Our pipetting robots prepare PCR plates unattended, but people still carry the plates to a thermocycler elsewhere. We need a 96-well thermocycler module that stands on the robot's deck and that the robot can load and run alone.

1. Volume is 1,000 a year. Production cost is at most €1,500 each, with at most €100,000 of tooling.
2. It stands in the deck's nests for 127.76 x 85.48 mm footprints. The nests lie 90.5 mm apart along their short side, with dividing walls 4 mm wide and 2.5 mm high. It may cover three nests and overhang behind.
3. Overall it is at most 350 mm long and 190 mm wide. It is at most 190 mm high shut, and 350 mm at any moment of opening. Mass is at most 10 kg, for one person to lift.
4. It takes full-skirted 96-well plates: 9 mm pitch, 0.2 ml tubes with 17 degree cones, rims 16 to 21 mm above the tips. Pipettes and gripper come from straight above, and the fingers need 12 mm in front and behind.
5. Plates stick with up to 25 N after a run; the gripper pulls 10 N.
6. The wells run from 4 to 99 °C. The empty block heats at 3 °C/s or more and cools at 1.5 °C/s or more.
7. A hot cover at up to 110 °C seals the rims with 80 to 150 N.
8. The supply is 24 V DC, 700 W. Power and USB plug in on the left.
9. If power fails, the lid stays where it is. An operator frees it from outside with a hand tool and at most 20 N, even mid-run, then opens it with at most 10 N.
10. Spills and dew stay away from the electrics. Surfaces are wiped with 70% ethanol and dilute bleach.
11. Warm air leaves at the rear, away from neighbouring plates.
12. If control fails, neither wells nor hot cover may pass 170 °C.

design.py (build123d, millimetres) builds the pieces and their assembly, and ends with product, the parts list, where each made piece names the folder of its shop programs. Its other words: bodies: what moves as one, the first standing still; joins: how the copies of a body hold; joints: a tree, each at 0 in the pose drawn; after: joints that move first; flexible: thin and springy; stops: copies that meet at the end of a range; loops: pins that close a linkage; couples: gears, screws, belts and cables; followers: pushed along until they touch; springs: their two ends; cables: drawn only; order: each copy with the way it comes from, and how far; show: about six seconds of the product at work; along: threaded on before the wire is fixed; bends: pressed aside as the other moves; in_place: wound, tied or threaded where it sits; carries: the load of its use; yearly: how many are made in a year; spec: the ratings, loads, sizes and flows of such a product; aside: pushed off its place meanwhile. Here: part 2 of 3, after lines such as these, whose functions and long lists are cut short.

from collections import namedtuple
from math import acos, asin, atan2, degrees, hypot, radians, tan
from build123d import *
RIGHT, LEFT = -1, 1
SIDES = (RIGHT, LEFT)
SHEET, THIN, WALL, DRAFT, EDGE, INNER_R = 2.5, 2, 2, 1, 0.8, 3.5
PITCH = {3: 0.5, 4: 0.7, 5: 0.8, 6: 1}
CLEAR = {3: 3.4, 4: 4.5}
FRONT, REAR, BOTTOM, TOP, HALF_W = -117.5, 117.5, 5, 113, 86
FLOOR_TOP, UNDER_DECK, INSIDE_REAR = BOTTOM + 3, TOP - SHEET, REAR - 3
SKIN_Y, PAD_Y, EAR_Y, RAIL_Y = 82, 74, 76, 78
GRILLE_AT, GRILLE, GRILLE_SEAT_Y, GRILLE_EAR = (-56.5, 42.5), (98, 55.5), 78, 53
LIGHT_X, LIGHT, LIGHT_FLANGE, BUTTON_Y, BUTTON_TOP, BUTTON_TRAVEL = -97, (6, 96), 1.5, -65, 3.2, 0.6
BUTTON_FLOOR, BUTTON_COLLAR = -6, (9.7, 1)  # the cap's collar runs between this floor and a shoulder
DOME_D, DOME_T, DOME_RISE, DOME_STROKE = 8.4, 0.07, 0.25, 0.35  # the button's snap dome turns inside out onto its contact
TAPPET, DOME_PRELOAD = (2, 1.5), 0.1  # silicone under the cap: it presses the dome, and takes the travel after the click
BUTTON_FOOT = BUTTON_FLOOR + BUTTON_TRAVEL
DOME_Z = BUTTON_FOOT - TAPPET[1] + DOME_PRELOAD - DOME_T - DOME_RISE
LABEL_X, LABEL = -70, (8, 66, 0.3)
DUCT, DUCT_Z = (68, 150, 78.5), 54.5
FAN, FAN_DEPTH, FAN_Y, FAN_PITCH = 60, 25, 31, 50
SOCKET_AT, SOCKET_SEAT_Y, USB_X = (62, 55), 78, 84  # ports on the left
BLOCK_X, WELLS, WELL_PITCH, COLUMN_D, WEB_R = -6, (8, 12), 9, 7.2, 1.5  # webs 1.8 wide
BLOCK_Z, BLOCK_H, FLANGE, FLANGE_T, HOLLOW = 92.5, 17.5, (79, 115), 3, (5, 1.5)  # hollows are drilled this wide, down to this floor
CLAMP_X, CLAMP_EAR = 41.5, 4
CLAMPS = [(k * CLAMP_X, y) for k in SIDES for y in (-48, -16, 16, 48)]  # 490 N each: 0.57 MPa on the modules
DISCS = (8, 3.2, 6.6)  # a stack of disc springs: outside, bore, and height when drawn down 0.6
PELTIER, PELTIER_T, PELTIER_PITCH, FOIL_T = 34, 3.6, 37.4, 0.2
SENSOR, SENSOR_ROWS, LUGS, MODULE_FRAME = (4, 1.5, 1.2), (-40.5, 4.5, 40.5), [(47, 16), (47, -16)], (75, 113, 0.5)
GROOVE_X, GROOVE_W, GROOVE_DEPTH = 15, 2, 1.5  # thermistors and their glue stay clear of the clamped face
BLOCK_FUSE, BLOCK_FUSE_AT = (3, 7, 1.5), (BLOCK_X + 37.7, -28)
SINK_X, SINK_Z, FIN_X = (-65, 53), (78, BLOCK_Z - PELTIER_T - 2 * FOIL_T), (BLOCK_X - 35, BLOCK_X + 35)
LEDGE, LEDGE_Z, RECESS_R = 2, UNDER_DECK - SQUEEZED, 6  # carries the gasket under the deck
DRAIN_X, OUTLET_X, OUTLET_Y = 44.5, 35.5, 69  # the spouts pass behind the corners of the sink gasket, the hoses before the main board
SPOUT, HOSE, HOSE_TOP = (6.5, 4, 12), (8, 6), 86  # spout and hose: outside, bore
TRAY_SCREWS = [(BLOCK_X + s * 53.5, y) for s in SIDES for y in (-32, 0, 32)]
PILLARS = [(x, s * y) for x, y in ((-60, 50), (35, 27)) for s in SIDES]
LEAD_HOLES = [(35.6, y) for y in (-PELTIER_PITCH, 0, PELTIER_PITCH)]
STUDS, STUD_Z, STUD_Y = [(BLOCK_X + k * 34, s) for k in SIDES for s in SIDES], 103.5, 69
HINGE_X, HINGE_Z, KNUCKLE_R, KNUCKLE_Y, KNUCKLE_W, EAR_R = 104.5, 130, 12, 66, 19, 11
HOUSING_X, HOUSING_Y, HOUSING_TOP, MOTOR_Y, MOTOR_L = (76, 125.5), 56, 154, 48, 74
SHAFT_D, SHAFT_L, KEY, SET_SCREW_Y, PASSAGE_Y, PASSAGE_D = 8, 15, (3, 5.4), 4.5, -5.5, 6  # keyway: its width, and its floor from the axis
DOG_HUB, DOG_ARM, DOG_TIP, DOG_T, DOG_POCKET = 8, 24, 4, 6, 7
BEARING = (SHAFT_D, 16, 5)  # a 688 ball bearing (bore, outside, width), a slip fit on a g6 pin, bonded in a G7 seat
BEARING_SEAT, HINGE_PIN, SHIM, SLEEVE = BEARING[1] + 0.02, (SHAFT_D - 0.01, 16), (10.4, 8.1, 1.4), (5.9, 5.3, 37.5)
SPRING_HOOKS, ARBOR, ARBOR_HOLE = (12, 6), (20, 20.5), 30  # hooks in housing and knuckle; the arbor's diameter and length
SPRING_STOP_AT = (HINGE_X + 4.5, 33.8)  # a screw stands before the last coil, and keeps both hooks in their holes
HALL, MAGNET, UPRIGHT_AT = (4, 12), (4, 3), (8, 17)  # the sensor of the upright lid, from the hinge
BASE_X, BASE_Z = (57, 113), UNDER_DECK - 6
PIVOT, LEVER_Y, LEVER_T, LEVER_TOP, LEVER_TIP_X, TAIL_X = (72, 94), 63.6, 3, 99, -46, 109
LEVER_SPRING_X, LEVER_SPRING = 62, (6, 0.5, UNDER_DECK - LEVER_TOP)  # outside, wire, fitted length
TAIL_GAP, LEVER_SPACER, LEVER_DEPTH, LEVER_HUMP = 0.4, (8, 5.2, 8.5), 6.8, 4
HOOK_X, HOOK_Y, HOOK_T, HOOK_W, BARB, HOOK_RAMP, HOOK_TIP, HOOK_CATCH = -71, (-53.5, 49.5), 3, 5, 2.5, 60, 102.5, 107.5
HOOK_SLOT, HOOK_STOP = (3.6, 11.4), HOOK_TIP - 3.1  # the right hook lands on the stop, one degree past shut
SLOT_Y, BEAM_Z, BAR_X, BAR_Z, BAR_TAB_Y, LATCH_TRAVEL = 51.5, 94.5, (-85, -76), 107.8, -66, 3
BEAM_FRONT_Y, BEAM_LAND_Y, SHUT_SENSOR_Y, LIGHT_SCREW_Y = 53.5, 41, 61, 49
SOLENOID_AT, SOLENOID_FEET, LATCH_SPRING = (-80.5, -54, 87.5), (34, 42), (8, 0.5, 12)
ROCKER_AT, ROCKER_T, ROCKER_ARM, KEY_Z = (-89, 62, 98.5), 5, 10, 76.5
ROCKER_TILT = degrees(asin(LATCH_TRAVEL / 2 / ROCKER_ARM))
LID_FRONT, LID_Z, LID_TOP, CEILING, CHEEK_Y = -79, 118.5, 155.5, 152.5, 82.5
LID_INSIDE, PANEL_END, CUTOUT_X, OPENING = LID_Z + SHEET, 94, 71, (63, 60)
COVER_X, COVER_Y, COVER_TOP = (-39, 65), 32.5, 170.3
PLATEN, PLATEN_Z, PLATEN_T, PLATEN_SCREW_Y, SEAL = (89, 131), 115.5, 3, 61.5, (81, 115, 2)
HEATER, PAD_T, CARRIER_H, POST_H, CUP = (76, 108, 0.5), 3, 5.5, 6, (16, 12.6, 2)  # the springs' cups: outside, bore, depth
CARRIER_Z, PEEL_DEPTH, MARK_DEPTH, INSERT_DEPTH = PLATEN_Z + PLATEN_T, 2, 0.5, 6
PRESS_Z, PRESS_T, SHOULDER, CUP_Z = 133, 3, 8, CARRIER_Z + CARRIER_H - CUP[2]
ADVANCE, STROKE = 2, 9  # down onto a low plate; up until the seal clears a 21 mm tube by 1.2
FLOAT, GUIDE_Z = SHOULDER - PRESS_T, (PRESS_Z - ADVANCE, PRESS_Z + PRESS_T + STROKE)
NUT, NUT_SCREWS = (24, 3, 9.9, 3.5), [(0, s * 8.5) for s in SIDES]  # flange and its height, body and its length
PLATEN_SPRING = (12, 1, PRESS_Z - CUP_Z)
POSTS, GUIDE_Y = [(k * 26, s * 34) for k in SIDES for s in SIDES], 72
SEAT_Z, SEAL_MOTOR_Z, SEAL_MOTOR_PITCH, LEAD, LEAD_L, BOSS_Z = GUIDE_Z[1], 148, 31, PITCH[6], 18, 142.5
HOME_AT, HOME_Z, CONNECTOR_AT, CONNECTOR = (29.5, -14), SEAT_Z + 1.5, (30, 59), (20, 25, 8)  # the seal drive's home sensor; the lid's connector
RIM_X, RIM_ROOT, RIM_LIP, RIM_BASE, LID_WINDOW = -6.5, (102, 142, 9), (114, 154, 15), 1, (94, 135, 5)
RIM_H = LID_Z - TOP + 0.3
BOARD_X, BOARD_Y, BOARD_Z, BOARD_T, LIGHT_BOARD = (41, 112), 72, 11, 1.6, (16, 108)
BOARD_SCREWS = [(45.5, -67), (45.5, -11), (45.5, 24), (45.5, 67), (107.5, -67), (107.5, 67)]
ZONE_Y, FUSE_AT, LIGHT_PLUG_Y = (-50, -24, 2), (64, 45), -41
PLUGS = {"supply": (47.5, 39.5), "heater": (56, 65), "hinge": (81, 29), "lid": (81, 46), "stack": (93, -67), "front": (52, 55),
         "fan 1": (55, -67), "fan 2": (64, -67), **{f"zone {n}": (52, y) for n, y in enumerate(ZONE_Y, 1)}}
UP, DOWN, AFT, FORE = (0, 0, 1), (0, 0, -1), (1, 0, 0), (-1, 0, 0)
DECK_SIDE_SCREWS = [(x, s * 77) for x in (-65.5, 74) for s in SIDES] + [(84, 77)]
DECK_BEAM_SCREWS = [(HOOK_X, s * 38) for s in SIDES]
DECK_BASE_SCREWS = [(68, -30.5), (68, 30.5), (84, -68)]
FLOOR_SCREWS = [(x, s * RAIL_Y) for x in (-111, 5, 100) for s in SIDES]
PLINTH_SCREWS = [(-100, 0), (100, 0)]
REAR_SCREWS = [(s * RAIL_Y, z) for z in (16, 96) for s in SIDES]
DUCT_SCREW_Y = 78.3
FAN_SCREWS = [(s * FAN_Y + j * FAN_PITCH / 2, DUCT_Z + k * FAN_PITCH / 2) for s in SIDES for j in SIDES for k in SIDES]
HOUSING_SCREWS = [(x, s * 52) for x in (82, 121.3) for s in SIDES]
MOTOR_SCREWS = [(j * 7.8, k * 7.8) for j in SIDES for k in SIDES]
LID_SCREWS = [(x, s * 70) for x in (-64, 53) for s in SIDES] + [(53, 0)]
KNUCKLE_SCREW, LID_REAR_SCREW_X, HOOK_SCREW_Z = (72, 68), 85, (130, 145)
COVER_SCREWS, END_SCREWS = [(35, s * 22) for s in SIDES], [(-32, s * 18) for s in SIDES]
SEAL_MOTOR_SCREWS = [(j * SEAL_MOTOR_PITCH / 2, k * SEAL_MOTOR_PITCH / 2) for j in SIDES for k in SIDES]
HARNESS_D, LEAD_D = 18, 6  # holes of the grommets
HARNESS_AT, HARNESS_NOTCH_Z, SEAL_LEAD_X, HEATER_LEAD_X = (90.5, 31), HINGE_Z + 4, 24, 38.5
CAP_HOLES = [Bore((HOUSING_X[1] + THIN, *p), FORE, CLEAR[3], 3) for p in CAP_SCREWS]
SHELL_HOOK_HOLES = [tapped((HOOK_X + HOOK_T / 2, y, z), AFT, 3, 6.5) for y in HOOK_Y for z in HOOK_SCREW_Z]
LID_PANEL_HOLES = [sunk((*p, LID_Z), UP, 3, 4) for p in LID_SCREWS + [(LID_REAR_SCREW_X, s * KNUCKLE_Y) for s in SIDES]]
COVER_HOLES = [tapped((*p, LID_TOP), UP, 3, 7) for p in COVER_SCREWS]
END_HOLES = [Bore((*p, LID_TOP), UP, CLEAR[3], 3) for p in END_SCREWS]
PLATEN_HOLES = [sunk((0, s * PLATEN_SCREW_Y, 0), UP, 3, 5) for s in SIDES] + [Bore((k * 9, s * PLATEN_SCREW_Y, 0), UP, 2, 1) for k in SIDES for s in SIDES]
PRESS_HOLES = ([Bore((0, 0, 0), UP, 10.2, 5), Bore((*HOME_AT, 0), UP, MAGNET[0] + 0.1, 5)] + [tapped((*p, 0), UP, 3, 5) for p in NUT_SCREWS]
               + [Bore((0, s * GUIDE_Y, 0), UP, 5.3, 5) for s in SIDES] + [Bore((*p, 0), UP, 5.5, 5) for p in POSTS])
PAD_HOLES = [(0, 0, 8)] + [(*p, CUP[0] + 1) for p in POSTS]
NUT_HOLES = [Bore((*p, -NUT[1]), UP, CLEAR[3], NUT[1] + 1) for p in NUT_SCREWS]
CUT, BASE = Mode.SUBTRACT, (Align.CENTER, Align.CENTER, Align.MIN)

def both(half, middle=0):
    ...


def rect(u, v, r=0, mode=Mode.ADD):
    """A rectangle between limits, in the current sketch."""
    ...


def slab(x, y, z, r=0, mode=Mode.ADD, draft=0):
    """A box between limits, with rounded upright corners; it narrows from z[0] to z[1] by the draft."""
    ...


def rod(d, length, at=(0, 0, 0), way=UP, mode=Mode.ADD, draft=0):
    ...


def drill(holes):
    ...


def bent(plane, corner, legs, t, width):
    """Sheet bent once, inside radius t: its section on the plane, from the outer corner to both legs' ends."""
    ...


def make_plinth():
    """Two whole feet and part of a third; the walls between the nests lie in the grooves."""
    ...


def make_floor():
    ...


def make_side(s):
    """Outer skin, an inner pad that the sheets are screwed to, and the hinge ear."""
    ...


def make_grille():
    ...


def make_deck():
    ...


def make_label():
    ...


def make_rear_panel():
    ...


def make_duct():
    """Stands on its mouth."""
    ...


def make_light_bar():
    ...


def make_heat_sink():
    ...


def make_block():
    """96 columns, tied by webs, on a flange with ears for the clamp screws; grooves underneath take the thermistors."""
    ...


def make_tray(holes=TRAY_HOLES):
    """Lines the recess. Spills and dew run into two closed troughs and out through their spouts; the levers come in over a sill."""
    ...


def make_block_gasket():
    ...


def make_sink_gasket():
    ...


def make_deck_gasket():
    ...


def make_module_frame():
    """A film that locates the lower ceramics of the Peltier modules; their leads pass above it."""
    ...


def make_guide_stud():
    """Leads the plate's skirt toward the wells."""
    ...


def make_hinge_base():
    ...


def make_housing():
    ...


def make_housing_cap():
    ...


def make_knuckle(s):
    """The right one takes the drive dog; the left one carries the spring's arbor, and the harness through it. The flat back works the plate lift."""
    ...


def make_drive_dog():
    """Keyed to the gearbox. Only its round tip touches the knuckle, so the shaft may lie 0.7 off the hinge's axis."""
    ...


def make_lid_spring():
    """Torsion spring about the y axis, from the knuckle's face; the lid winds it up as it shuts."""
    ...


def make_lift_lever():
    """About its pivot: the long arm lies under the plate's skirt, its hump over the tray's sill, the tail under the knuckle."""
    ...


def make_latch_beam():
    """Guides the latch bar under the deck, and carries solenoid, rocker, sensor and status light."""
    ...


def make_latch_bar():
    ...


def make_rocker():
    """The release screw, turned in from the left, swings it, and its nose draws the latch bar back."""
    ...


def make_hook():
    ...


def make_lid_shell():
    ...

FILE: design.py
def make_lid_panel():
    with BuildPart() as p:
        bent(Plane.XZ, (LID_FRONT, LID_Z), (PANEL_END, CEILING - 0.2), SHEET, 2 * CHEEK_Y - 0.4)
        with BuildSketch(Plane.XY.offset(LID_Z)):
            rect(both(LID_WINDOW[0] / 2, BLOCK_X), both(LID_WINDOW[1] / 2), LID_WINDOW[2])
            rect((OPENING[0], REAR), both(OPENING[1]), 6)
            rect((OPENING[0] - 1, REAR), both(44.5))
            for s in SIDES:
                rect(both(HOOK_SLOT[0] / 2, HOOK_X), both(HOOK_SLOT[1] / 2, s * SLOT_Y), 1.5)
        extrude(amount=SHEET, mode=CUT)
        drill(LID_PANEL_HOLES)
    return p.part


def make_motor_cover():
    with BuildPart() as p:
        slab(COVER_X, both(COVER_Y), (LID_TOP, COVER_TOP))
        chamfer(faces().sort_by(Axis.Z)[-1].edges(), EDGE)
        for x in ((COVER_X[0] - 10, 29), (41, COVER_X[1] - THIN)):
            slab(x, both(COVER_Y - THIN), (LID_TOP, COVER_TOP - THIN), 6.2, CUT)
        drill(COVER_HOLES)
    return p.part


def make_cover_end():
    with BuildPart() as p:
        bent(Plane.XZ, (COVER_X[0], LID_TOP), (-27.7, COVER_TOP - THIN - 0.2), THIN, 2 * (COVER_Y - THIN) - 0.4)
        drill(END_HOLES)
    return p.part


def flare(*insets):
    with BuildPart() as p:
        for z, (length, width, r), inset in zip((-RIM_BASE, -RIM_H), (RIM_ROOT, RIM_LIP), insets):
            with BuildSketch(Plane.XY.offset(z)):
                RectangleRounded(length - 2 * inset, width - 2 * inset, r - inset)
        loft(ruled=True)
    return p.part


def rim_hollow():
    with BuildPart() as p:
        add(flare(1.6, 1.4))
        slab(both(LID_WINDOW[0] / 2, BLOCK_X - RIM_X), both(LID_WINDOW[1] / 2), (-RIM_H, 0), LID_WINDOW[2])
    return p.part


def make_rim():
    """A thin, widely flared lip that keeps draughts from the plate: it just lies on deck and tray, and folds with a few newtons."""
    with BuildPart() as p:
        slab(both(RIM_ROOT[0] / 2), both(RIM_ROOT[1] / 2), (-RIM_BASE, 0), RIM_ROOT[2])
        add(flare(0, 0))
        add(rim_hollow(), mode=CUT)
    return p.part


def make_platen():
    with BuildPart() as p:
        slab(both(PLATEN[0] / 2), both(PLATEN[1] / 2), (0, PLATEN_T), 4)
        slab((-35, -19), (-PLATEN[1], -60), (0, PEEL_DEPTH), 2, CUT)  # a finger lifts the seal here
        for k in SIDES:
            for s in SIDES:
                rod(4, MARK_DEPTH, (k * (SEAL[0] / 2 - 0.5), s * (SEAL[1] / 2 - 0.5), 0), mode=CUT)  # marks for the seal's corners
        drill(PLATEN_HOLES)
    return p.part


def make_seal():
    with BuildPart() as p:
        slab(both(SEAL[0] / 2), both(SEAL[1] / 2), (0, SEAL[2]), 0.5)
    return p.part


def make_insulation():
    with BuildPart() as p:
        slab(both(HEATER[0] / 2), both(HEATER[1] / 2), (0, PAD_T), 3)
        for x, y, d in PAD_HOLES:
            rod(d, PAD_T, (x, y, 0), mode=CUT)
    return p.part


def carrier_hollow():
    with BuildPart() as p:
        slab(both(PLATEN[0] / 2 - WALL), both(PLATEN[1] / 2 - WALL), (0, CARRIER_H - WALL), 2, draft=DRAFT)
        fillet(faces().sort_by(Axis.Z)[-1].edges(), 0.6)
        for x, y in POSTS:
            rod(CUP[0], CUP[2], (x, y, CARRIER_H - WALL), DOWN, CUT, DRAFT)
    return p.part


def make_carrier():
    """Insulating back of the platen, with the seats of its springs."""
    with BuildPart() as p:
        slab(both(PLATEN[0] / 2), both(PLATEN[1] / 2), (0, CARRIER_H), 4, draft=DRAFT)
        add(carrier_hollow(), mode=CUT)
        for s in SIDES:
            rod(7, CARRIER_H - WALL, (0, s * PLATEN_SCREW_Y, CARRIER_H - WALL), DOWN, draft=DRAFT)
            rod(7, 2, (0, s * PLATEN_SCREW_Y, CARRIER_H), draft=DRAFT)
            rod(4, INSERT_DEPTH, (0, s * PLATEN_SCREW_Y, 0), mode=CUT)
        rod(NUT[0] + 1, WALL, (0, 0, CARRIER_H), DOWN, CUT)  # lead screw and nut pass
        rod(6, WALL, (HEATER_LEAD_X, 0, CARRIER_H), DOWN, CUT)
        for x, y in POSTS:
            rod(CUP[1], CUP[2], (x, y, CARRIER_H), DOWN, CUT, DRAFT)
            rod(9, POST_H, (x, y, CARRIER_H - CUP[2]), draft=DRAFT)
            rod(5, POST_H + 0.6, (x, y, CARRIER_H - CUP[2] + POST_H), DOWN, CUT)
    return p.part


def make_pressure_plate():
    with BuildPart() as p:
        with BuildSketch():
            RectangleRounded(68, 84, 8)
            RectangleRounded(16, 2 * GUIDE_Y + 14, 6)
            with Locations(SEAL_MOTOR_SCREWS):  # room for the heads of the motor's screws
                Circle(3.5, mode=CUT)
        extrude(amount=PRESS_T)
        drill(PRESS_HOLES)
    return p.part


def make_lead_nut():
    with BuildPart() as p:
        rod(NUT[0], NUT[1], way=DOWN)
        rod(NUT[2], NUT[3])
        chamfer(faces().sort_by(Axis.Z)[-1].edges(), 0.3)
        rod(6, NUT[1] + NUT[3], (0, 0, -NUT[1]), mode=CUT)
        drill(NUT_HOLES)
    return p.part


def make_ring(outer, bore, length, way=UP):
    with BuildPart() as p:
        rod(outer, length, way=way)
        rod(bore, length, way=way, mode=CUT)
    return p.part


def make_spring(outer, wire, length):
    return make_ring(outer, outer - 2 * wire, length)


# Boards
def make_main_board():
    with BuildPart() as p:
        slab(BOARD_X, both(BOARD_Y), (0, BOARD_T))
        for x, y in BOARD_SCREWS:
            rod(3.2, BOARD_T, (x, y, 0), mode=CUT)
        rod(2.4, BOARD_T, (*FUSE_AT, 0), mode=CUT)  # for the fuse holder's peg
    return p.part


def make_light_board():
    with BuildPart() as p:
        slab(both(LIGHT_BOARD[0] / 2), both(LIGHT_BOARD[1] / 2), (0, BOARD_T))
        for s in SIDES:
            rod(3.2, BOARD_T, (0, s * LIGHT_SCREW_Y, 0), mode=CUT)
    return p.part


# Bought parts
def hex_key(flats, z, depth, mode=CUT):
    with BuildSketch(Plane.XY.offset(z)) as section:
        RegularPolygon(flats / 2, 6, major_radius=False)
    extrude(section.sketch, -depth, mode=mode)


def make_screw(head, d, length, shoulder=0):
    with BuildPart() as p:
        rod(d, length + shoulder, way=DOWN)
        if head == "flat":
            rod(2.24 * d, 0.62 * d, way=DOWN, draft=45)
            hex_key(d / 2 + 0.5, 0, 0.4 * d)
        elif head == "button":
            rod(5.7, 1.65)
            fillet(faces().sort_by(Axis.Z)[-1].edges(), 1.4)
            hex_key(2, 1.65, 1)
        elif head == "cap":
            rod(1.5 * d + 1, d)
            hex_key(d / 2 + 1, d, 0.55 * d)
        elif head == "shoulder":
            rod(d + 0.96, shoulder, way=DOWN)
            rod(2 * d + 1, d)
            hex_key(d / 2 + 0.5, d, d / 2 + 0.5)
        else:
            hex_key(d / 2, 0, 3)
    return p.part


def make_plate(x, y, t):
    with BuildPart() as p:
        Box(x, y, t, align=BASE)
    return p.part


def make_dowel(d, length):
    with BuildPart() as p:
        rod(d, length)
        chamfer(edges().filter_by(GeomType.CIRCLE), d / 10)
    return p.part


def make_hinge_pin():
    with BuildPart() as p:
        add(make_dowel(*HINGE_PIN))
        rod(4, 6, mode=CUT)  # a screw draws it out
    return p.part


def make_drain_hose():
    """Hangs from a spout at the origin, and leans toward +y, to its hole in the floor."""
    out, length = hypot(DRAIN_X - OUTLET_X, OUTLET_Y - LEVER_Y), HOSE_TOP - BOTTOM
    with BuildPart() as p:
        with BuildLine() as path:
            FilletPolyline((0, 0, 0), (0, 0, -20), (0, out, 20 - length), (0, out, -length), radius=60)
        with BuildSketch():
            Circle(HOSE[0] / 2)
            Circle(HOSE[1] / 2, mode=CUT)
        sweep(path=path.line)
    return p.part


def make_harness_bush():
    with BuildPart() as p:
        rod(10, 1)
        rod(SHAFT_D + 0.05, ARBOR[1], way=DOWN)
        rod(SHAFT_D - 1.2, ARBOR[1] + 1, (0, 0, 1), DOWN, CUT)
        fillet(faces().sort_by(Axis.Z)[-1].inner_wires()[0].edges(), 0.8)
    return p.part


def make_pillar():
    length = SINK_Z[0] - FLOOR_TOP
    with BuildPart() as p:
        hex_key(7, length, length, Mode.ADD)
        rod(4, 6, (0, 0, length))
        rod(4, 10, mode=CUT)
    return p.part


def make_fan():
    with BuildPart() as p:
        slab(both(FAN / 2), both(FAN / 2), (0, FAN_DEPTH), 4)
        rod(FAN - 3, FAN_DEPTH, mode=CUT)
        rod(28, FAN_DEPTH - 2, (0, 0, 2))
        with Locations((0, 0, FAN_DEPTH - 3)), PolarLocations(0, 2, 45, 180):
            Box(FAN - 2, 3, 3, align=BASE)
        with Locations((0, 0, 11)), PolarLocations(20, 7):
            Box(15, 1, 15, rotation=(45, 0, 0))
        with GridLocations(FAN_PITCH, FAN_PITCH, 2, 2):
            Hole(1.75)
    return p.part


def make_hinge_motor():
    """Mounting face on z = 0, output toward +z."""
    with BuildPart() as p:
        rod(28, 42, way=DOWN)
        slab(both(14.1), both(14.1), (-MOTOR_L, -42), 4)
        rod(11.9, 2)
        rod(SHAFT_D, 8, (0, 0, 2), DOWN, CUT)
        for u, v in MOTOR_SCREWS:
            rod(3, 6, (u, v, 0), DOWN, CUT)
    return p.part


def make_motor_shaft():
    with BuildPart() as p:
        rod(SHAFT_D - 0.02, SHAFT_L + 6, (0, 0, -6))
        slab((0, KEY[1] - 0.2), both(KEY[0] / 2), (SHAFT_L - 8, SHAFT_L))
    return p.part


def make_seal_motor():
    """NEMA 17 face on z = 0, lead screw toward -z."""
    with BuildPart() as p:
        slab(both(21.1), both(21.1), (0, 20), 5)
        rod(22, 2, way=DOWN)
        rod(6, 8, (0, 0, -2), mode=CUT)
        for u, v in SEAL_MOTOR_SCREWS:
            rod(3, 4.5, (u, v, 0), mode=CUT)
    return p.part


def make_lead_screw():
    with BuildPart() as p:
        rod(6, LEAD_L + 6, (0, 0, 6), DOWN)
    return p.part


def make_solenoid():
    """Its mouth at the origin; it pulls toward +y."""
    with BuildPart() as p:
        slab(both(6.5), (0, 30), both(7))
        slab(both(4), (20, SOLENOID_FEET[1] + 4), (5.5, 7), 2)
        rod(6.1, 20, way=(0, 1, 0), mode=CUT)
        for v in SOLENOID_FEET:
            rod(CLEAR[3], 2, (0, v, 5), mode=CUT)
    return p.part


def make_plunger():
    with BuildPart() as p:
        rod(6, 28)
        rod(3, 7, mode=CUT)
    return p.part


def make_slot_sensor():
    with BuildPart() as p:
        slab((9, 15), both(6), (0, 15))
        slab((9, 15), both(2.6), (4, 15), mode=CUT)
        slab((-3.5, 10), both(3.5), (0, 2.5))
        rod(CLEAR[3], 2.5, mode=CUT)
    return p.part


def make_grommet(hole, wall):
    with BuildPart() as p:
        rod(hole + 2, wall + 2, (0, 0, -1))
        add(make_ring(hole + 2, hole, wall), mode=CUT)
        rod(0.8 * hole, wall + 2, (0, 0, -1), mode=CUT)
    return p.part


def make_ring_lug():
    with BuildPart() as p:
        rod(7, 0.8, way=DOWN)
        slab(both(1.8), (3.2, 11), (-3, 0))
        rod(CLEAR[3], 0.8, way=DOWN, mode=CUT)
    return p.part


def make_button_body():
    with BuildPart() as p:
        rod(18, 2.4, draft=45)
        rod(12, 20, way=DOWN)
        rod(12, 1.4, (0, 0, 1), mode=CUT)
        rod(9, 8.4, (0, 0, BUTTON_FLOOR), mode=CUT)
        rod(BUTTON_COLLAR[0] + 0.1, BUTTON_COLLAR[1] + BUTTON_TRAVEL, (0, 0, BUTTON_FLOOR), mode=CUT)
        rod(DOME_D + 0.1, BUTTON_FLOOR - DOME_Z, (0, 0, DOME_Z), mode=CUT)
        rod(DOME_D - 0.6, DOME_STROKE - DOME_RISE, (0, 0, DOME_Z), DOWN, CUT)  # this ledge and the floor inside it are the two contacts
    return p.part


def make_button_dome():
    with BuildPart() as p:
        with BuildSketch(Plane.XZ):
            with BuildLine():
                under, over = (TangentArc((0, z + DOME_RISE), (DOME_D / 2, z), tangent=(1, 0)) for z in (0, DOME_T))
                Line(under @ 0, over @ 0)
                Line(under @ 1, over @ 1)
            make_face()
        revolve(axis=Axis.Z)
    return p.part


def make_button_cap():
    with BuildPart() as p:
        rod(8.9, BUTTON_TOP - BUTTON_FOOT, (0, 0, BUTTON_FOOT))
        rod(*BUTTON_COLLAR, (0, 0, BUTTON_FOOT))
    return p.part


def make_button_tappet():
    with BuildPart() as p:
        rod(*TAPPET, way=DOWN)
    return p.part


def make_panel_nut(d, flats):
    with BuildPart() as p:
        hex_key(flats, 0, 3, Mode.ADD)
        rod(d, 3, way=DOWN, mode=CUT)
    return p.part


def make_lock_nut():
    with BuildPart() as p:
        hex_key(5.5, 2.4, 2.4, Mode.ADD)
        rod(5, 4)
        rod(3, 4, mode=CUT)
    return p.part


def make_socket():
    with BuildPart() as p:
        rod(23, 6)
        rod(19, 20, way=DOWN)
        with Locations((0, 0, 6)), PolarLocations(4.5, 4):
            Hole(1.5, 10)
    return p.part


def seat(at, way):
    """Places a screw that goes in at a point, along a way."""
    return Plane(at, z_dir=-Vector(way)).location


OPEN = Pos(HINGE_X, 0, HINGE_Z) * Rot(0, 90, 0) * Pos(-HINGE_X, 0, -HINGE_Z)  # the lid, from shut to upright
MOTOR = Plane((HINGE_X, -MOTOR_Y, HINGE_Z), AFT, (0, -1, 0)).location
KNUCKLE_IN = KNUCKLE_Y - KNUCKLE_W / 2
LIGHT_BOARD_Z = BEAM_Z - 1 - BOARD_T
SOLENOID_X, SOLENOID_Y, SOLENOID_Z = SOLENOID_AT
THERMISTORS = [(BLOCK_X + k * PELTIER_PITCH / 2, y, BLOCK_Z + GROOVE_DEPTH - SENSOR[2]) for k in SIDES for y in SENSOR_ROWS]
PELTIERS = [(BLOCK_X + k * PELTIER_PITCH / 2, y) for k in SIDES for _, y in LEAD_HOLES]

if __name__ == "__main__":
    flat8, flat12, flat30 = (make_screw("flat", 3, n) for n in (8, 12, 30))
    flat16_m4, flat30_m4 = (make_screw("flat", 4, n) for n in (16, 30))
    button6, button8 = (make_screw("button", 3, n) for n in (6, 8))
    cap6, cap16, cap35 = (make_screw("cap", 3, n) for n in (6, 16, 35))
    cap10_m4, cap16_m4, cap20_m4 = (make_screw("cap", 4, n) for n in (10, 16, 20))
    shoulder6, shoulder8, shoulder12, shoulder14 = (make_screw("shoulder", 4, 6, n) for n in (6, 8, 12, 14))
    grille, stud, lever, hook, pillar, fan, sensor = make_grille(), make_guide_stud(), make_lift_lever(), make_hook(), make_pillar(), make_fan(), make_slot_sensor()
    set_screw, lock_nut, hose, hall, magnet = make_screw("set", 5, 16), make_lock_nut(), make_drain_hose(), make_dowel(*HALL), make_dowel(*MAGNET)
    peltier, foil, thermistor = make_plate(PELTIER, PELTIER, PELTIER_T), make_plate(PELTIER_PITCH + PELTIER, 2 * PELTIER_PITCH + PELTIER, FOIL_T), make_plate(*SENSOR)
    tray_insert, platen_insert, post_insert = make_ring(4, 3, 6, DOWN), make_ring(4, 3, 4, DOWN), make_ring(5, 4, 6, DOWN)
    standoff, discs, shim = make_ring(4.2, 3, BOARD_Z - BOTTOM), make_ring(*DISCS, DOWN), make_ring(*SHIM)
    outer_ring, inner_ring, pin = make_ring(BEARING[1], 10.6, BEARING[2]), make_ring(10.6, SHAFT_D, BEARING[2]), make_hinge_pin()
    spacer, board_spacer = make_ring(*LEVER_SPACER), make_ring(6, 3.2, 1)
    sink_grommet, potting = make_grommet(LEAD_D, SINK_Z[1] - SINK_Z[0]), make_dowel(0.8 * LEAD_D - 0.04, 6)
    platen_spring, lever_spring = make_spring(*PLATEN_SPRING), make_spring(*LEVER_SPRING)
    button, socket = Pos(LIGHT_X, BUTTON_Y, TOP), seat((SOCKET_AT[0], SOCKET_SEAT_Y, SOCKET_AT[1]), (0, -1, 0))
    lid = OPEN * Pos(BLOCK_X, 0, 0)
    assembly = Compound(children=[
        Location() * make_plinth(),  # Plinth-1
        Location() * make_floor(),  # Floor-1
        *[seat((*p, 0), UP) * flat8 for p in PLINTH_SCREWS],  # Plinth screw
        *[Pos(*p, BOTTOM) * standoff for p in BOARD_SCREWS],  # Standoff
        Pos(0, 0, BOARD_Z) * make_main_board(),  # Main board-1
        *[Pos(*p, BOARD_Z + BOARD_T) * button6 for p in BOARD_SCREWS],  # Board screw
        *[Pos(*p, FLOOR_TOP) * pillar for p in PILLARS],  # Pillar
        *[seat((*p, 0), UP) * flat16_m4 for p in PILLARS],  # Pillar screw
        Location() * make_heat_sink(),  # Heat sink-1
        *[Pos(*p, SINK_Z[0]) * sink_grommet for p in LEAD_HOLES],  # Sink grommet
        *[Pos(*p, SINK_Z[0]) * potting for p in LEAD_HOLES],  # Potting
        Pos(BLOCK_X, 0, SINK_Z[1]) * make_sink_gasket(),  # Sink gasket-1
        *[Pos(BLOCK_X, 0, z) * foil for z in (SINK_Z[1], BLOCK_Z - FOIL_T)],  # Graphite foil
        *[Pos(*p, SINK_Z[1] + FOIL_T) * peltier for p in PELTIERS],  # Peltier module
        Pos(BLOCK_X, 0, SINK_Z[1] + FOIL_T) * make_module_frame(),  # Module frame-1
        *[Pos(*p) * thermistor for p in THERMISTORS],  # Thermistor
        Pos(*BLOCK_FUSE_AT, BLOCK_Z - BLOCK_FUSE[2]) * make_plate(*BLOCK_FUSE),  # Block fuse-1
        Pos(BLOCK_X, 0, BLOCK_Z) * make_block(),  # Well block-1
        *[Pos(BLOCK_X + x, y, BLOCK_Z + FLANGE_T) * flat30 for x, y in CLAMPS],  # Clamp screw
        *[Pos(BLOCK_X + x, y, SINK_Z[0]) * discs for x, y in CLAMPS],  # Disc springs
        *[seat((BLOCK_X + x, y, SINK_Z[0] - DISCS[2]), UP) * lock_nut for x, y in CLAMPS],  # Clamp nut
        Pos(BLOCK_X, 0, BLOCK_Z + FLANGE_T) * make_block_gasket(),  # Block gasket-1
        Location() * make_tray(),  # Tray-1
        *[seat((*p, SINK_Z[1]), UP) * tray_insert for p in TRAY_SCREWS],  # Tray insert
        *[seat((x, s * STUD_Y, STUD_Z), (0, s, 0)) * stud for x, s in STUDS],  # Guide stud
        *[seat((*p, SINK_Z[0]), UP) * cap16 for p in TRAY_SCREWS],  # Tray screw
        *[Pos(DRAIN_X, s * LEVER_Y, HOSE_TOP) * Rot(0, 0, degrees(atan2(DRAIN_X - OUTLET_X, s * (OUTLET_Y - LEVER_Y)))) * hose for s in SIDES],  # Drain hose
        Pos(0, 0, LEDGE_Z) * make_deck_gasket(),  # Deck gasket-1
        Location() * make_side(RIGHT),  # Right side-1
        Location() * make_side(LEFT),  # Left side-1
        *[seat((*p, BOTTOM), UP) * flat8 for p in FLOOR_SCREWS],  # Floor screw
        *[Plane((GRILLE_AT[0], s * GRILLE_SEAT_Y, GRILLE_AT[1]), AFT, (0, s, 0)).location * grille for s in SIDES],  # Grille
        *[seat((GRILLE_AT[0] + k * GRILLE_EAR, s * (GRILLE_SEAT_Y - WALL), GRILLE_AT[1]), (0, s, 0)) * button6 for s in SIDES for k in SIDES],  # Grille screw
        *[seat((HINGE_X, s * SKIN_Y, HINGE_Z), (0, s, 0)) * outer_ring for s in SIDES],  # Bearing outer
        *[seat((HINGE_X, s * SKIN_Y, HINGE_Z), (0, s, 0)) * inner_ring for s in SIDES],  # Bearing inner
        socket * make_socket(),  # Power socket-1
        socket * Pos(0, 0, PAD_Y - SOCKET_SEAT_Y) * make_panel_nut(19, 22),  # Socket nut-1
        *[Pos(PIVOT[0], s * LEVER_Y, PIVOT[1]) * lever for s in SIDES],  # Lift lever
        *[seat((PIVOT[0], s * PAD_Y, PIVOT[1]), (0, s, 0)) * spacer for s in SIDES],  # Lever spacer
        *[seat((PIVOT[0], s * (PAD_Y - 12), PIVOT[1]), (0, s, 0)) * shoulder12 for s in SIDES],  # Lever pivot
        *[Pos(LEVER_SPRING_X, s * LEVER_Y, LEVER_TOP) * lever_spring for s in SIDES],  # Lever spring
        Location() * make_rear_panel(),  # Rear panel-1
        *[seat((REAR, *p), FORE) * flat8 for p in REAR_SCREWS],  # Rear screw
        *[Pos(INSIDE_REAR - FAN_DEPTH, s * FAN_Y, DUCT_Z) * Rot(0, 90, 0) * fan for s in SIDES],  # Fan
        *[seat((REAR, *p), FORE) * cap35 for p in FAN_SCREWS],  # Fan screw
        *[seat((INSIDE_REAR - FAN_DEPTH, *p), AFT) * lock_nut for p in FAN_SCREWS],  # Fan nut
        Pos(REAR, 0, DUCT_Z) * Rot(0, 90, 0) * make_duct(),  # Duct-1
        *[seat((REAR + WALL, s * DUCT_SCREW_Y, DUCT_Z), FORE) * cap6 for s in SIDES],  # Duct screw
        Location() * make_deck(),  # Deck-1
        *[Pos(*p, TOP) * flat8 for p in DECK_SIDE_SCREWS],  # Deck screw
        Pos(*HARNESS_AT, UNDER_DECK) * make_grommet(HARNESS_D, SHEET),  # Deck grommet-1
        Pos(LABEL_X, 0, TOP) * make_label(),  # Label-1
        button * make_button_body(),  # Button body-1
        button * Pos(0, 0, 1) * make_ring(12, 9, 1.5),  # Button light-1
        button * make_button_cap(),  # Button-1
        button * Pos(0, 0, BUTTON_FOOT) * make_button_tappet(),  # Button tappet-1
        button * Pos(0, 0, DOME_Z) * make_button_dome(),  # Button dome-1
        button * Pos(0, 0, -SHEET) * make_panel_nut(12, 14),  # Button nut-1
        Location() * make_latch_beam(),  # Latch beam-1
        *[Pos(*p, TOP) * flat8 for p in DECK_BEAM_SCREWS],  # Beam screw
        Pos(LIGHT_X, 0, UNDER_DECK) * make_light_bar(),  # Light bar-1
        Pos(LIGHT_X, 0, LIGHT_BOARD_Z) * make_light_board(),  # Light board-1
        *[Pos(LIGHT_X, s * LIGHT_SCREW_Y, BEAM_Z - 1) * board_spacer for s in SIDES],  # Board spacer
        *[seat((LIGHT_X, s * LIGHT_SCREW_Y, LIGHT_BOARD_Z), UP) * button6 for s in SIDES],  # Light screw
        Location() * make_latch_bar(),  # Latch bar-1
        Pos(*SOLENOID_AT) * make_solenoid(),  # Solenoid-1
        seat((SOLENOID_X, BAR_TAB_Y + 0.5, SOLENOID_Z), (0, -1, 0)) * make_plunger(),  # Plunger-1
        seat((SOLENOID_X, BAR_TAB_Y, SOLENOID_Z), (0, -1, 0)) * make_spring(*LATCH_SPRING),  # Latch spring-1
        seat((SOLENOID_X, BAR_TAB_Y - SHEET, SOLENOID_Z), (0, 1, 0)) * make_screw("shoulder", 3, 6, SHEET + 0.5),  # Plunger screw-1
        *[seat((SOLENOID_X, SOLENOID_Y + v, BEAM_Z - 1.5), UP) * button6 for v in SOLENOID_FEET],  # Solenoid screw
        Pos(*ROCKER_AT) * Rot(ROCKER_TILT, 0, 0) * make_rocker(),  # Rocker-1
        Pos(*ROCKER_AT) * seat((-3, 0, 0), AFT) * shoulder6,  # Rocker pivot-1
        seat((ROCKER_AT[0], HALF_W, KEY_Z), (0, -1, 0)) * set_screw,  # Release screw-1
        Pos(HOOK_X, SHUT_SENSOR_Y, BEAM_Z - 2.5) * Rot(0, 0, -90) * sensor,  # Lid sensor-1
        seat((HOOK_X, SHUT_SENSOR_Y, BEAM_Z - 2.5), UP) * button6,  # Sensor screw-1
        Location() * make_hinge_base(),  # Hinge base-1
        *[Pos(*p, TOP) * flat8 for p in DECK_BASE_SCREWS],  # Base screw
        Pos(*LUGS[0], SINK_Z[0]) * make_ring_lug(),  # Sink sensor-1
        Pos(*LUGS[1], SINK_Z[0]) * make_ring_lug(),  # Cut-out-1
        *[seat((*p, SINK_Z[0] - 0.8), UP) * button6 for p in LUGS],  # Lug screw
        Location() * make_housing(),  # Hinge housing-1
        seat((HINGE_X + UPRIGHT_AT[0], HOUSING_Y, HINGE_Z + UPRIGHT_AT[1]), (0, 1, 0)) * hall,  # Hall switch-1
        *[seat((*p, BASE_Z), UP) * cap16_m4 for p in HOUSING_SCREWS[:2]],  # Housing front screw
        *[seat((*p, UNDER_DECK), UP) * cap10_m4 for p in HOUSING_SCREWS[2:]],  # Housing rear screw
        Location() * make_housing_cap(),  # Housing cap-1
        *[seat(h.at, h.way) * button6 for h in CAP_HOLES],  # Cap screw
        MOTOR * make_hinge_motor(),  # Hinge motor-1
        MOTOR * Rot(0, 0, 90) * make_motor_shaft(),  # Hinge motor shaft-1
        MOTOR * Pos(0, 0, SHAFT_L - DOG_T) * Rot(0, 0, 90) * make_drive_dog(),  # Drive dog-1
        *[MOTOR * Pos(*p, HOUSING_Y - MOTOR_Y) * flat12 for p in MOTOR_SCREWS],  # Hinge motor screw
        OPEN * Pos(0, -KNUCKLE_Y, 0) * make_knuckle(RIGHT),  # Right knuckle-1
        OPEN * Pos(0, KNUCKLE_Y, 0) * make_knuckle(LEFT),  # Left knuckle-1
        Pos(HINGE_X, KNUCKLE_IN, HINGE_Z) * make_lid_spring(),  # Lid spring-1
        seat((*SPRING_STOP_AT, BASE_Z), UP) * cap20_m4,  # Spring screw-1
        seat((HINGE_X + UPRIGHT_AT[0], KNUCKLE_IN, HINGE_Z + UPRIGHT_AT[1]), (0, -1, 0)) * magnet,  # Magnet-1
        seat((HINGE_X, KNUCKLE_IN - ARBOR[1], HINGE_Z), (0, 1, 0)) * make_harness_bush(),  # Harness bush-1
        *[OPEN * Pos(HINGE_X, s * (KNUCKLE_Y + SET_SCREW_Y), HINGE_Z + SHAFT_D / 2 + 16) * set_screw for s in SIDES],  # Pin screw
        OPEN * seat((OPENING[0], KNUCKLE_Y + PASSAGE_Y, HINGE_Z), FORE) * make_ring(*SLEEVE),  # Harness sleeve-1
        *[seat((HINGE_X, s * SKIN_Y, HINGE_Z), (0, s, 0)) * pin for s in SIDES],  # Hinge pin
        *[seat((HINGE_X, s * (SKIN_Y - BEARING[2]), HINGE_Z), (0, s, 0)) * shim for s in SIDES],  # Bearing shim
        OPEN * make_lid_shell(),  # Lid shell-1
        *[OPEN * seat((KNUCKLE_SCREW[0], s * KNUCKLE_SCREW[1], LID_INSIDE), UP) * flat30_m4 for s in SIDES],  # Knuckle screw
        OPEN * Pos(SEAL_LEAD_X, 0, CEILING) * make_grommet(LEAD_D, LID_TOP - CEILING),  # Lid grommet-1

        OPEN * Pos(*CONNECTOR_AT, CEILING - CONNECTOR[2]) * make_plate(*CONNECTOR),  # Lid connector-1
        lid * Pos(*HOME_AT, HOME_Z) * hall,  # Hall switch-2
        OPEN * make_lid_panel(),  # Lid panel-1
        *[OPEN * seat((*p, LID_Z), UP) * flat8 for p in LID_SCREWS],  # Lid screw
        *[OPEN * seat((LID_REAR_SCREW_X, s * KNUCKLE_Y, LID_Z), UP) * flat30 for s in SIDES],  # Lid rear screw
        *[OPEN * Pos(HOOK_X, y, 0) * hook for y in HOOK_Y],  # Hook
        *[OPEN * Pos(-HOOK_T, 0, 0) * seat(h.at, h.way) * button8 for h in SHELL_HOOK_HOLES],  # Hook screw
        OPEN * Pos(RIM_X, 0, LID_Z) * make_rim(),  # Rim-1
        OPEN * make_motor_cover(),  # Motor cover-1
        *[OPEN * seat((*p, CEILING), UP) * button8 for p in COVER_SCREWS],  # Cover screw
        OPEN * make_cover_end(),  # Cover end-1
        *[OPEN * Pos(*p, LID_TOP + THIN) * button8 for p in END_SCREWS],  # End screw
        lid * Pos(0, 0, SEAL_MOTOR_Z) * make_seal_motor(),  # Seal motor-1
        lid * Pos(0, 0, SEAL_MOTOR_Z) * make_lead_screw(),  # Lead screw-1
        *[lid * seat((*p, SEAT_Z), UP) * button6 for p in SEAL_MOTOR_SCREWS],  # Seal motor screw
        lid * Pos(0, 0, PRESS_Z) * make_pressure_plate(),  # Pressure plate-1
        lid * Pos(*HOME_AT, PRESS_Z) * magnet,  # Magnet-2
        lid * Pos(0, 0, PRESS_Z) * make_lead_nut(),  # Lead nut-1
        *[lid * seat((*p, PRESS_Z - NUT[1]), UP) * button6 for p in NUT_SCREWS],  # Nut screw
        *[lid * seat((0, s * GUIDE_Y, GUIDE_Z[0]), UP) * shoulder14 for s in SIDES],  # Guide screw
        *[lid * Pos(*p, CUP_Z) * platen_spring for p in POSTS],  # Platen spring
        *[lid * Pos(*p, PRESS_Z + PRESS_T) * shoulder8 for p in POSTS],  # Post screw
        lid * Pos(0, 0, CARRIER_Z) * make_carrier(),  # Platen carrier-1
        *[lid * Pos(*p, CUP_Z + POST_H) * post_insert for p in POSTS],  # Post insert
        *[lid * seat((0, s * PLATEN_SCREW_Y, CARRIER_Z), UP) * platen_insert for s in SIDES],  # Platen insert
        lid * Pos(0, 0, CARRIER_Z + HEATER[2]) * make_insulation(),  # Insulation-1
        lid * Pos(0, 0, CARRIER_Z) * make_plate(*HEATER),  # Lid heater-1
        lid * Pos(0, 0, PLATEN_Z) * make_platen(),  # Platen-1
        *[lid * seat((0, s * PLATEN_SCREW_Y, PLATEN_Z), UP) * flat8 for s in SIDES],  # Platen screw
        lid * Pos(0, 0, PLATEN_Z - SEAL[2]) * make_seal(),  # Seal-1
    ])


def opened(x, y, z):
    """Where a point of the shut lid lies when the lid is upright."""
    return [HINGE_X + z - HINGE_Z, y, HINGE_Z + HINGE_X - x]


def all_of(*names):
    """Every copy of the pieces."""
    return [f"{name}-{n}" for name in names for n in range(1, COUNT.get(name, 1) + 1)]


def put(what, way=UP, travel=30, **more):
    return {"put": [what] if what[0] == "@" or what[-1].isdigit() else all_of(what), "from": way, "travel": travel, **more}


def group(name, way, travel, *steps):
    return [{"group": name, "steps": list(steps)}, put("@" + name, way, travel)]


def made(name, material, finish, **more):
    return {name: {"folder": name.lower().replace(" ", "_"), "material": material, "finish": finish, **more}}


def thread(male, d, pitch, start, end):
    return {"male": male, "d": d, "pitch": pitch, "from": start, "to": end}


def shoulder_screw(length, d=4):
    return {"bought": f"shoulder screw {d + 1} x {length}, M{d}, with locking patch", "finish": "blackened steel", "material": "alloy steel 42CrMo4",
            "threads": [thread(True, d, PITCH[d], [0, 0, -length], [0, 0, -length - 6])]}


# Pin, nut, hook, knuckle, spring and motor screws go in with threadlocker; lead screw, release screw, latch, dog, arbor and cams take PTFE grease for 200 C
STANDARD = {"ISO10642 M3x8": {"Plinth screw": 2, "Floor screw": 6, "Rear screw": 4, "Deck screw": 5, "Beam screw": 2, "Base screw": 3, "Lid screw": 5, "Platen screw": 2},
            "ISO10642 M3x12": {"Hinge motor screw": 4}, "ISO10642 M3x30": {"Lid rear screw": 2, "Clamp screw": 8}, "ISO10642 M4x16": {"Pillar screw": 4},
            "ISO10642 M4x30": {"Knuckle screw": 2},
            "ISO7380 M3x6": {"Board screw": 6, "Grille screw": 4, "Light screw": 2, "Solenoid screw": 2, "Sensor screw": 1, "Lug screw": 2, "Cap screw": 2,
                             "Seal motor screw": 4, "Nut screw": 2},
            "ISO7380 M3x8": {"Hook screw": 4, "Cover screw": 2, "End screw": 2},
            "ISO4762 M3x6": {"Duct screw": 2}, "ISO4762 M3x16": {"Tray screw": 6}, "ISO4762 M3x35": {"Fan screw": 8}, "ISO10511 M3": {"Fan nut": 8, "Clamp nut": 8},
            "ISO4762 M4x10": {"Housing rear screw": 2}, "ISO4762 M4x16": {"Housing front screw": 2}, "ISO4762 M4x20": {"Spring screw": 1}, "ISO4026 M5x16": {"Pin screw": 2, "Release screw": 1},
            "MAGNET 4x3": {"Magnet": 2}, "STANDOFF M3x6": {"Standoff": 6}, "INSERT M3x6": {"Tray insert": 6}, "INSERT M3x4": {"Platen insert": 2},
            "INSERT M4x6": {"Post insert": 4}, "BEARING 688": {"Bearing outer": 2, "Bearing inner": 2}}
COUNT = {name: n for names in STANDARD.values() for name, n in names.items()}
COUNT |= {"Pillar": 4, "Peltier module": 6, "Thermistor": 6, "Disc springs": 8, "Guide stud": 4, "Sink grommet": 3, "Potting": 3, "Platen spring": 4, "Post screw": 4}
COUNT |= dict.fromkeys(("Graphite foil", "Grille", "Lift lever", "Lever spacer", "Lever pivot", "Lever spring", "Fan", "Board spacer", "Hook", "Guide screw",
                        "Drain hose", "Hinge pin", "Bearing shim"), 2)
AL, AL_SHEET, SS, HARD_SS, STEEL = "aluminium 6061-T6", "aluminium 5052-H32", "stainless steel 304", "stainless steel 420", "mild steel S235"
SILVER, BLACK, ANODISED, PLASTIC = "aluminium", "#2b2b2d paint", "#2b2b2d anodised", "#262628 plastic"
HINGE_MOTOR = "geared stepper motor NEMA 11, 24 V 6 W, 100:1, 4 N m, keyed shaft"
SEAL_MOTOR = "stepper motor NEMA 17 x 20, 24 V 5 W, with M6 lead screw"
SOLENOID = "open-frame pull solenoid 24 V 18 W at 10 % duty, 5 N at 4 mm"
BUTTON = "momentary push button 12 mm with snap dome, 3 N, ring-lit, 3 V 10 mA"  # body, light, cap, tappet and dome come as one unit
TO_LEFT, TO_RIGHT = (0, 1, 0), (0, -1, 0)
PRESS, RETRACT, CLAMP_N = -360 * ADVANCE / LEAD, 360 * STROKE / LEAD, 110  # the platen presses a plate with this force
DECK_EDGE = REAR - HINGE_X, HINGE_Z - TOP
OVERTRAVEL = degrees(acos(KNUCKLE_R / hypot(*DECK_EDGE)) - atan2(*DECK_EDGE))  # the knuckles meet the deck's rear edge


def side_steps(s, name):
    n, out, inward = 1 + (s == LEFT), (0, s, 0), (0, -s, 0)
    steps = [put(f"{name}-1"), put(f"Grille-{n}", inward), {"put": [f"Grille screw-{2 * n - 1}", f"Grille screw-{2 * n}"], "from": inward, "travel": 15}]
    return group(name, out, 60, *steps, *[put("Power socket", out), put("Socket nut", inward)] * (s == LEFT))


def hinge_steps(n, out):
    """All slip fits: nothing is pressed through the balls."""
    return [put(f"Hinge pin-{n}", out), put(f"Bearing shim-{n}", out), {"put": [f"Bearing outer-{n}", f"Bearing inner-{n}"], "from": out, "travel": 15}]


def cable(d, finish, *points):
    """Through points of the frame, or (body, point)."""
    bodies, path = zip(*[p if isinstance(p[0], str) else ("frame", p) for p in points])
    ways = [Vector(path[min(k + 1, len(path) - 1)]) - Vector(path[max(k - 1, 0)]) for k in range(len(path))]
    return {"d": d, "finish": finish, "through": [[b, list(p), list(w.normalized())] for b, p, w in zip(bodies, path, ways)]}


def plug(name, dx=0, dy=0):
    """Up from a pin of one of the main board's connectors."""
    x, y = PLUGS[name]
    return [(x + dx, y + dy, BOARD_Z + BOARD_T + z) for z in (5, 20)]


def wiring():
    # Supply, modules, sensors and fans; the front harness; the harness through the hinge
    red, black, grey = "#c0281e plastic", "black plastic", "grey plastic"
    run_z, edge, gap, sensor_z = BLOCK_Z - 2, (PELTIER_PITCH + PELTIER) / 2, (PELTIER_PITCH - PELTIER) / 2, BLOCK_Z + GROOVE_DEPTH - SENSOR[2] / 2
    cables = [cable(4.2, finish, *plug("supply", dy=3.6 * s), (SOCKET_AT[0] - 4 * s, 48, SOCKET_AT[1]), (SOCKET_AT[0] - 4 * s, SOCKET_SEAT_Y - 20, SOCKET_AT[1]))
              for s, finish in zip(SIDES, (black, red))]
    for n, ((x, y), row) in enumerate(zip(LEAD_HOLES, SENSOR_ROWS), 1):
        up = lambda dx, dy: [(x + dx, y + dy, z) for z in (SINK_Z[0] - 8, SINK_Z[0], SINK_Z[1], run_z - 0.5)]
        lane, sensor_lane, aisle = y - PELTIER_PITCH / 2, PELTIER_PITCH / 2 * (1 if row > 0 else -1), edge + 2
        cables += [cable(1.8, red, *plug(f"zone {n}", dy=2), *up(-0.8, 1), (BLOCK_X + edge, y + 1, run_z)),
                   cable(1.8, red, (BLOCK_X + gap, y + 10, run_z), (BLOCK_X - gap, y + 10, run_z)),
                   cable(1.8, black, *plug(f"zone {n}", dy=-2), *up(-0.8, -1), *[(BLOCK_X + u, v, run_z) for u, v in (
                       (aisle, y - 6), (aisle, lane + 3), (edge - 2, lane), (edge - 8, lane), (6, lane), (1, lane + 0.5), (0, lane + 5), (-gap, lane + 7))])]
        groove = lambda k: [(BLOCK_X + k * u, row, sensor_z) for u in (FLANGE[0] / 2 + 1, FLANGE[0] / 2 - 3, (PELTIER_PITCH + SENSOR[0]) / 2)]
        cables += [cable(0.8, grey, *plug("stack", 4 * n - 11), (70, -62, 48), (44, y - 8, 55), *up(1.2, 0.6), (x + 0.5, row - 1, sensor_z), *groove(1)),
                   cable(0.8, grey, *plug("stack", 4 * n - 9), (70, -62, 50), (45, y - 8, 55), *up(1.2, -0.6),
                         *[(BLOCK_X + u, sensor_lane, run_z + 1.4) for u in (aisle, 32, -32, -aisle)], (BLOCK_X - CLAMP_X, row, run_z + 1.4), *groove(-1))]
    (x, y), (u, v) = LEAD_HOLES[0], BLOCK_FUSE_AT
    cables += [cable(1, grey, *plug("stack", 7), (70, -62, 52), *[(x, y + 1.9, z) for z in (SINK_Z[0] - 8, SINK_Z[0], SINK_Z[1], run_z - 0.5)],
                     (u + 1, y + 4, run_z + 1.2), (u, v - BLOCK_FUSE[1] / 2, run_z + 1.2))]
    cables += [cable(2, grey, *plug("stack", dx), (70, -62, 55), (x + 8, y + 14, 62), (x, y + 11, SINK_Z[0] - 1.5)) for dx, (x, y) in zip((5, 7), LUGS)]
    cables += [cable(1.2, finish, *plug(f"fan {n}", dx), (74, -66, z), (78, s * FAN_Y - 32, z), (INSIDE_REAR - FAN_DEPTH, s * FAN_Y - FAN / 2 + 0.7, z))
               for n, s in enumerate(SIDES, 1) for finish, dx, z in ((red, -1.25, 40), (black, 1.25, 44))]

    forward = [(58, 20, 44), (60, -50, 62), (60, -69, 72), (57, -69.5, 88), (50, -69.5, 92), (40, -69.5, 92), (-55, -69.5, 92), (-66, -69.5, 91.5), (-72, -71, 84)]
    cables += [cable(2.5, black, *plug("front", 3 * k - 5), *forward, *end) for k, end in enumerate([
        [(-71, -56, 80), (-70, SOLENOID_Y + 18, 84), (SOLENOID_X + 6.5, SOLENOID_Y + 20, SOLENOID_Z)],
        [(-84, -68, 76), (LIGHT_X, BUTTON_Y, 84), (LIGHT_X, BUTTON_Y, TOP - 20)],
        [(-84, -60, 74), (LIGHT_X, LIGHT_PLUG_Y, 78), (LIGHT_X, LIGHT_PLUG_Y, LIGHT_BOARD_Z - 4)],
        [(-70, -50, 76), (HOOK_X, 40, 80), (HOOK_X, HOOK_Y[1], 86), (HOOK_X, HOOK_Y[1], BEAM_Z - 2.5)]])]

    # The hinge harness is tied fast in the knuckle, and twists along the arbor and in its loop under the cap; the lid's own leads end at the connector
    (x, y), (u, v), side = HARNESS_AT, CONNECTOR_AT, CONNECTOR[0] / 2
    housing = lambda dx: [(76, y + 4, 78), (x + dx - 5, y, 95), *[(x + dx, y, z) for z in (BASE_Z, TOP, TOP + 6)]]
    lid = lambda *p: ("lid", opened(*p))
    knuckle = [(x - 3, y - 1, HINGE_Z + 6), (HINGE_X - 5, y - 1, HINGE_Z + 2), *[(HINGE_X, w, HINGE_Z) for w in (KNUCKLE_IN - ARBOR[1] - 1, MOTOR_Y, KNUCKLE_IN)],
               *[lid(w, KNUCKLE_Y + PASSAGE_Y, HINGE_Z) for w in (HINGE_X - 4, HINGE_X - 9, OPENING[0] + 5, OPENING[0])], lid(50, 57, HINGE_Z), lid(45, v, 144), lid(u + side, v, 148.5)]
    inside = [lid(u - side, v, 148.5), lid(u - side - 4, v - 8, 149), lid(u, 40, 149.5)]
    roof = [*inside, lid(30, 10, 149), *[lid(SEAL_LEAD_X, 0, z) for z in (CEILING - 1, LID_TOP + 2)]]
    upright = HINGE_X + UPRIGHT_AT[0], HINGE_Z + UPRIGHT_AT[1]
    return cables + [
        cable(3, black, *plug("hinge"), *housing(3.5), (HINGE_X - 4, y - 1, HINGE_Z - 8), (HINGE_X, MOTOR_L - MOTOR_Y, HINGE_Z - 8)),
        cable(1.5, grey, *plug("hinge", dy=-3), *housing(-4.5), (x - 5, y, upright[1]), (upright[0] - 4, y + 5, upright[1]), (upright[0], HOUSING_Y - HALL[1], upright[1])),
        cable(2.8, black, *plug("lid"), *housing(0), *knuckle),
        *[cable(1.3, finish, *plug("heater", dx), (70, 50, 42), *housing(-2.5), *knuckle) for finish, dx in ((red, -2), (black, 2))],
        cable(2.4, black, *roof, lid(BLOCK_X + 21.1, 0, 160)),
        cable(1.5, grey, *roof, lid(SEAL_LEAD_X, -6, 164), lid(BLOCK_X + HOME_AT[0], HOME_AT[1], HOME_Z + HALL[1])),
        *[cable(d, finish, *inside, lid(42, 25, 144), lid(38, 8, 138), *[("platen", opened(BLOCK_X + HEATER_LEAD_X - 0.6, w, z)) for z in (128, CARRIER_Z + CARRIER_H, CARRIER_Z + HEATER[2])])
          for d, finish, w in ((1.3, red, -1.6), (1.3, black, 1.6), (0.8, grey, 0))],
    ]


product = {
    "name": "Robot deck thermocycler module, 96 wells",
    "yearly": 1000,
    "pieces": {
        # "foam" is closed-cell silicone sponge; the seal's red is its silicone
        **made("Plinth", AL, SILVER), **made("Floor", STEEL, "zinc steel"), **made("Right side", AL, SILVER), **made("Left side", AL, SILVER),
        **made("Grille", "PC-ABS V0", PLASTIC), **made("Deck", AL_SHEET, BLACK), **made("Label", "PC", PLASTIC), **made("Rear panel", AL_SHEET, BLACK),
        **made("Duct", "PC-ABS V0", PLASTIC), **made("Light bar", "PC", "white plastic"),
        **made("Heat sink", "aluminium 6063-T6", SILVER), **made("Well block", AL, "nickel"), **made("Tray", "PPS-GF40", PLASTIC),
        **made("Module frame", "PC", PLASTIC), **made("Deck gasket", "foam", "black rubber"),
        **made("Block gasket", "foam", "black rubber"), **made("Sink gasket", "foam", "black rubber"), **made("Guide stud", "stainless steel 303", "stainless steel"),
        **made("Hinge base", STEEL, "zinc steel"), **made("Hinge housing", AL, SILVER), **made("Housing cap", AL_SHEET, BLACK),
        **made("Right knuckle", AL, ANODISED), **made("Left knuckle", AL, ANODISED), **made("Drive dog", SS, "stainless steel"), **made("Lid spring", "spring steel", "steel"),
        **made("Lift lever", "stainless spring steel 301", "blackened steel"),
        **made("Latch beam", AL, ANODISED), **made("Latch bar", SS, "blackened steel"), **made("Rocker", SS, "stainless steel"), **made("Hook", HARD_SS, "blackened steel"),
        **made("Lid shell", AL, SILVER), **made("Lid panel", AL_SHEET, BLACK), **made("Motor cover", AL, SILVER), **made("Cover end", AL_SHEET, BLACK),
        **made("Rim", "rubber EPDM", "black rubber"), **made("Platen", AL, SILVER), **made("Seal", "silicone", "#96434a plastic"),
        **made("Insulation", "foam", "grey plastic"), **made("Platen carrier", "PPS-GF40", PLASTIC), **made("Pressure plate", SS, "stainless steel"),
        **made("Lead nut", "phosphor bronze", "bronze", threads=[thread(False, 6, LEAD, [0, 0, NUT[3]], [0, 0, -NUT[1]])]),
        **made("Platen spring", "spring steel", "steel"), **made("Latch spring", SS, "stainless steel"), **made("Lever spring", SS, "stainless steel"),
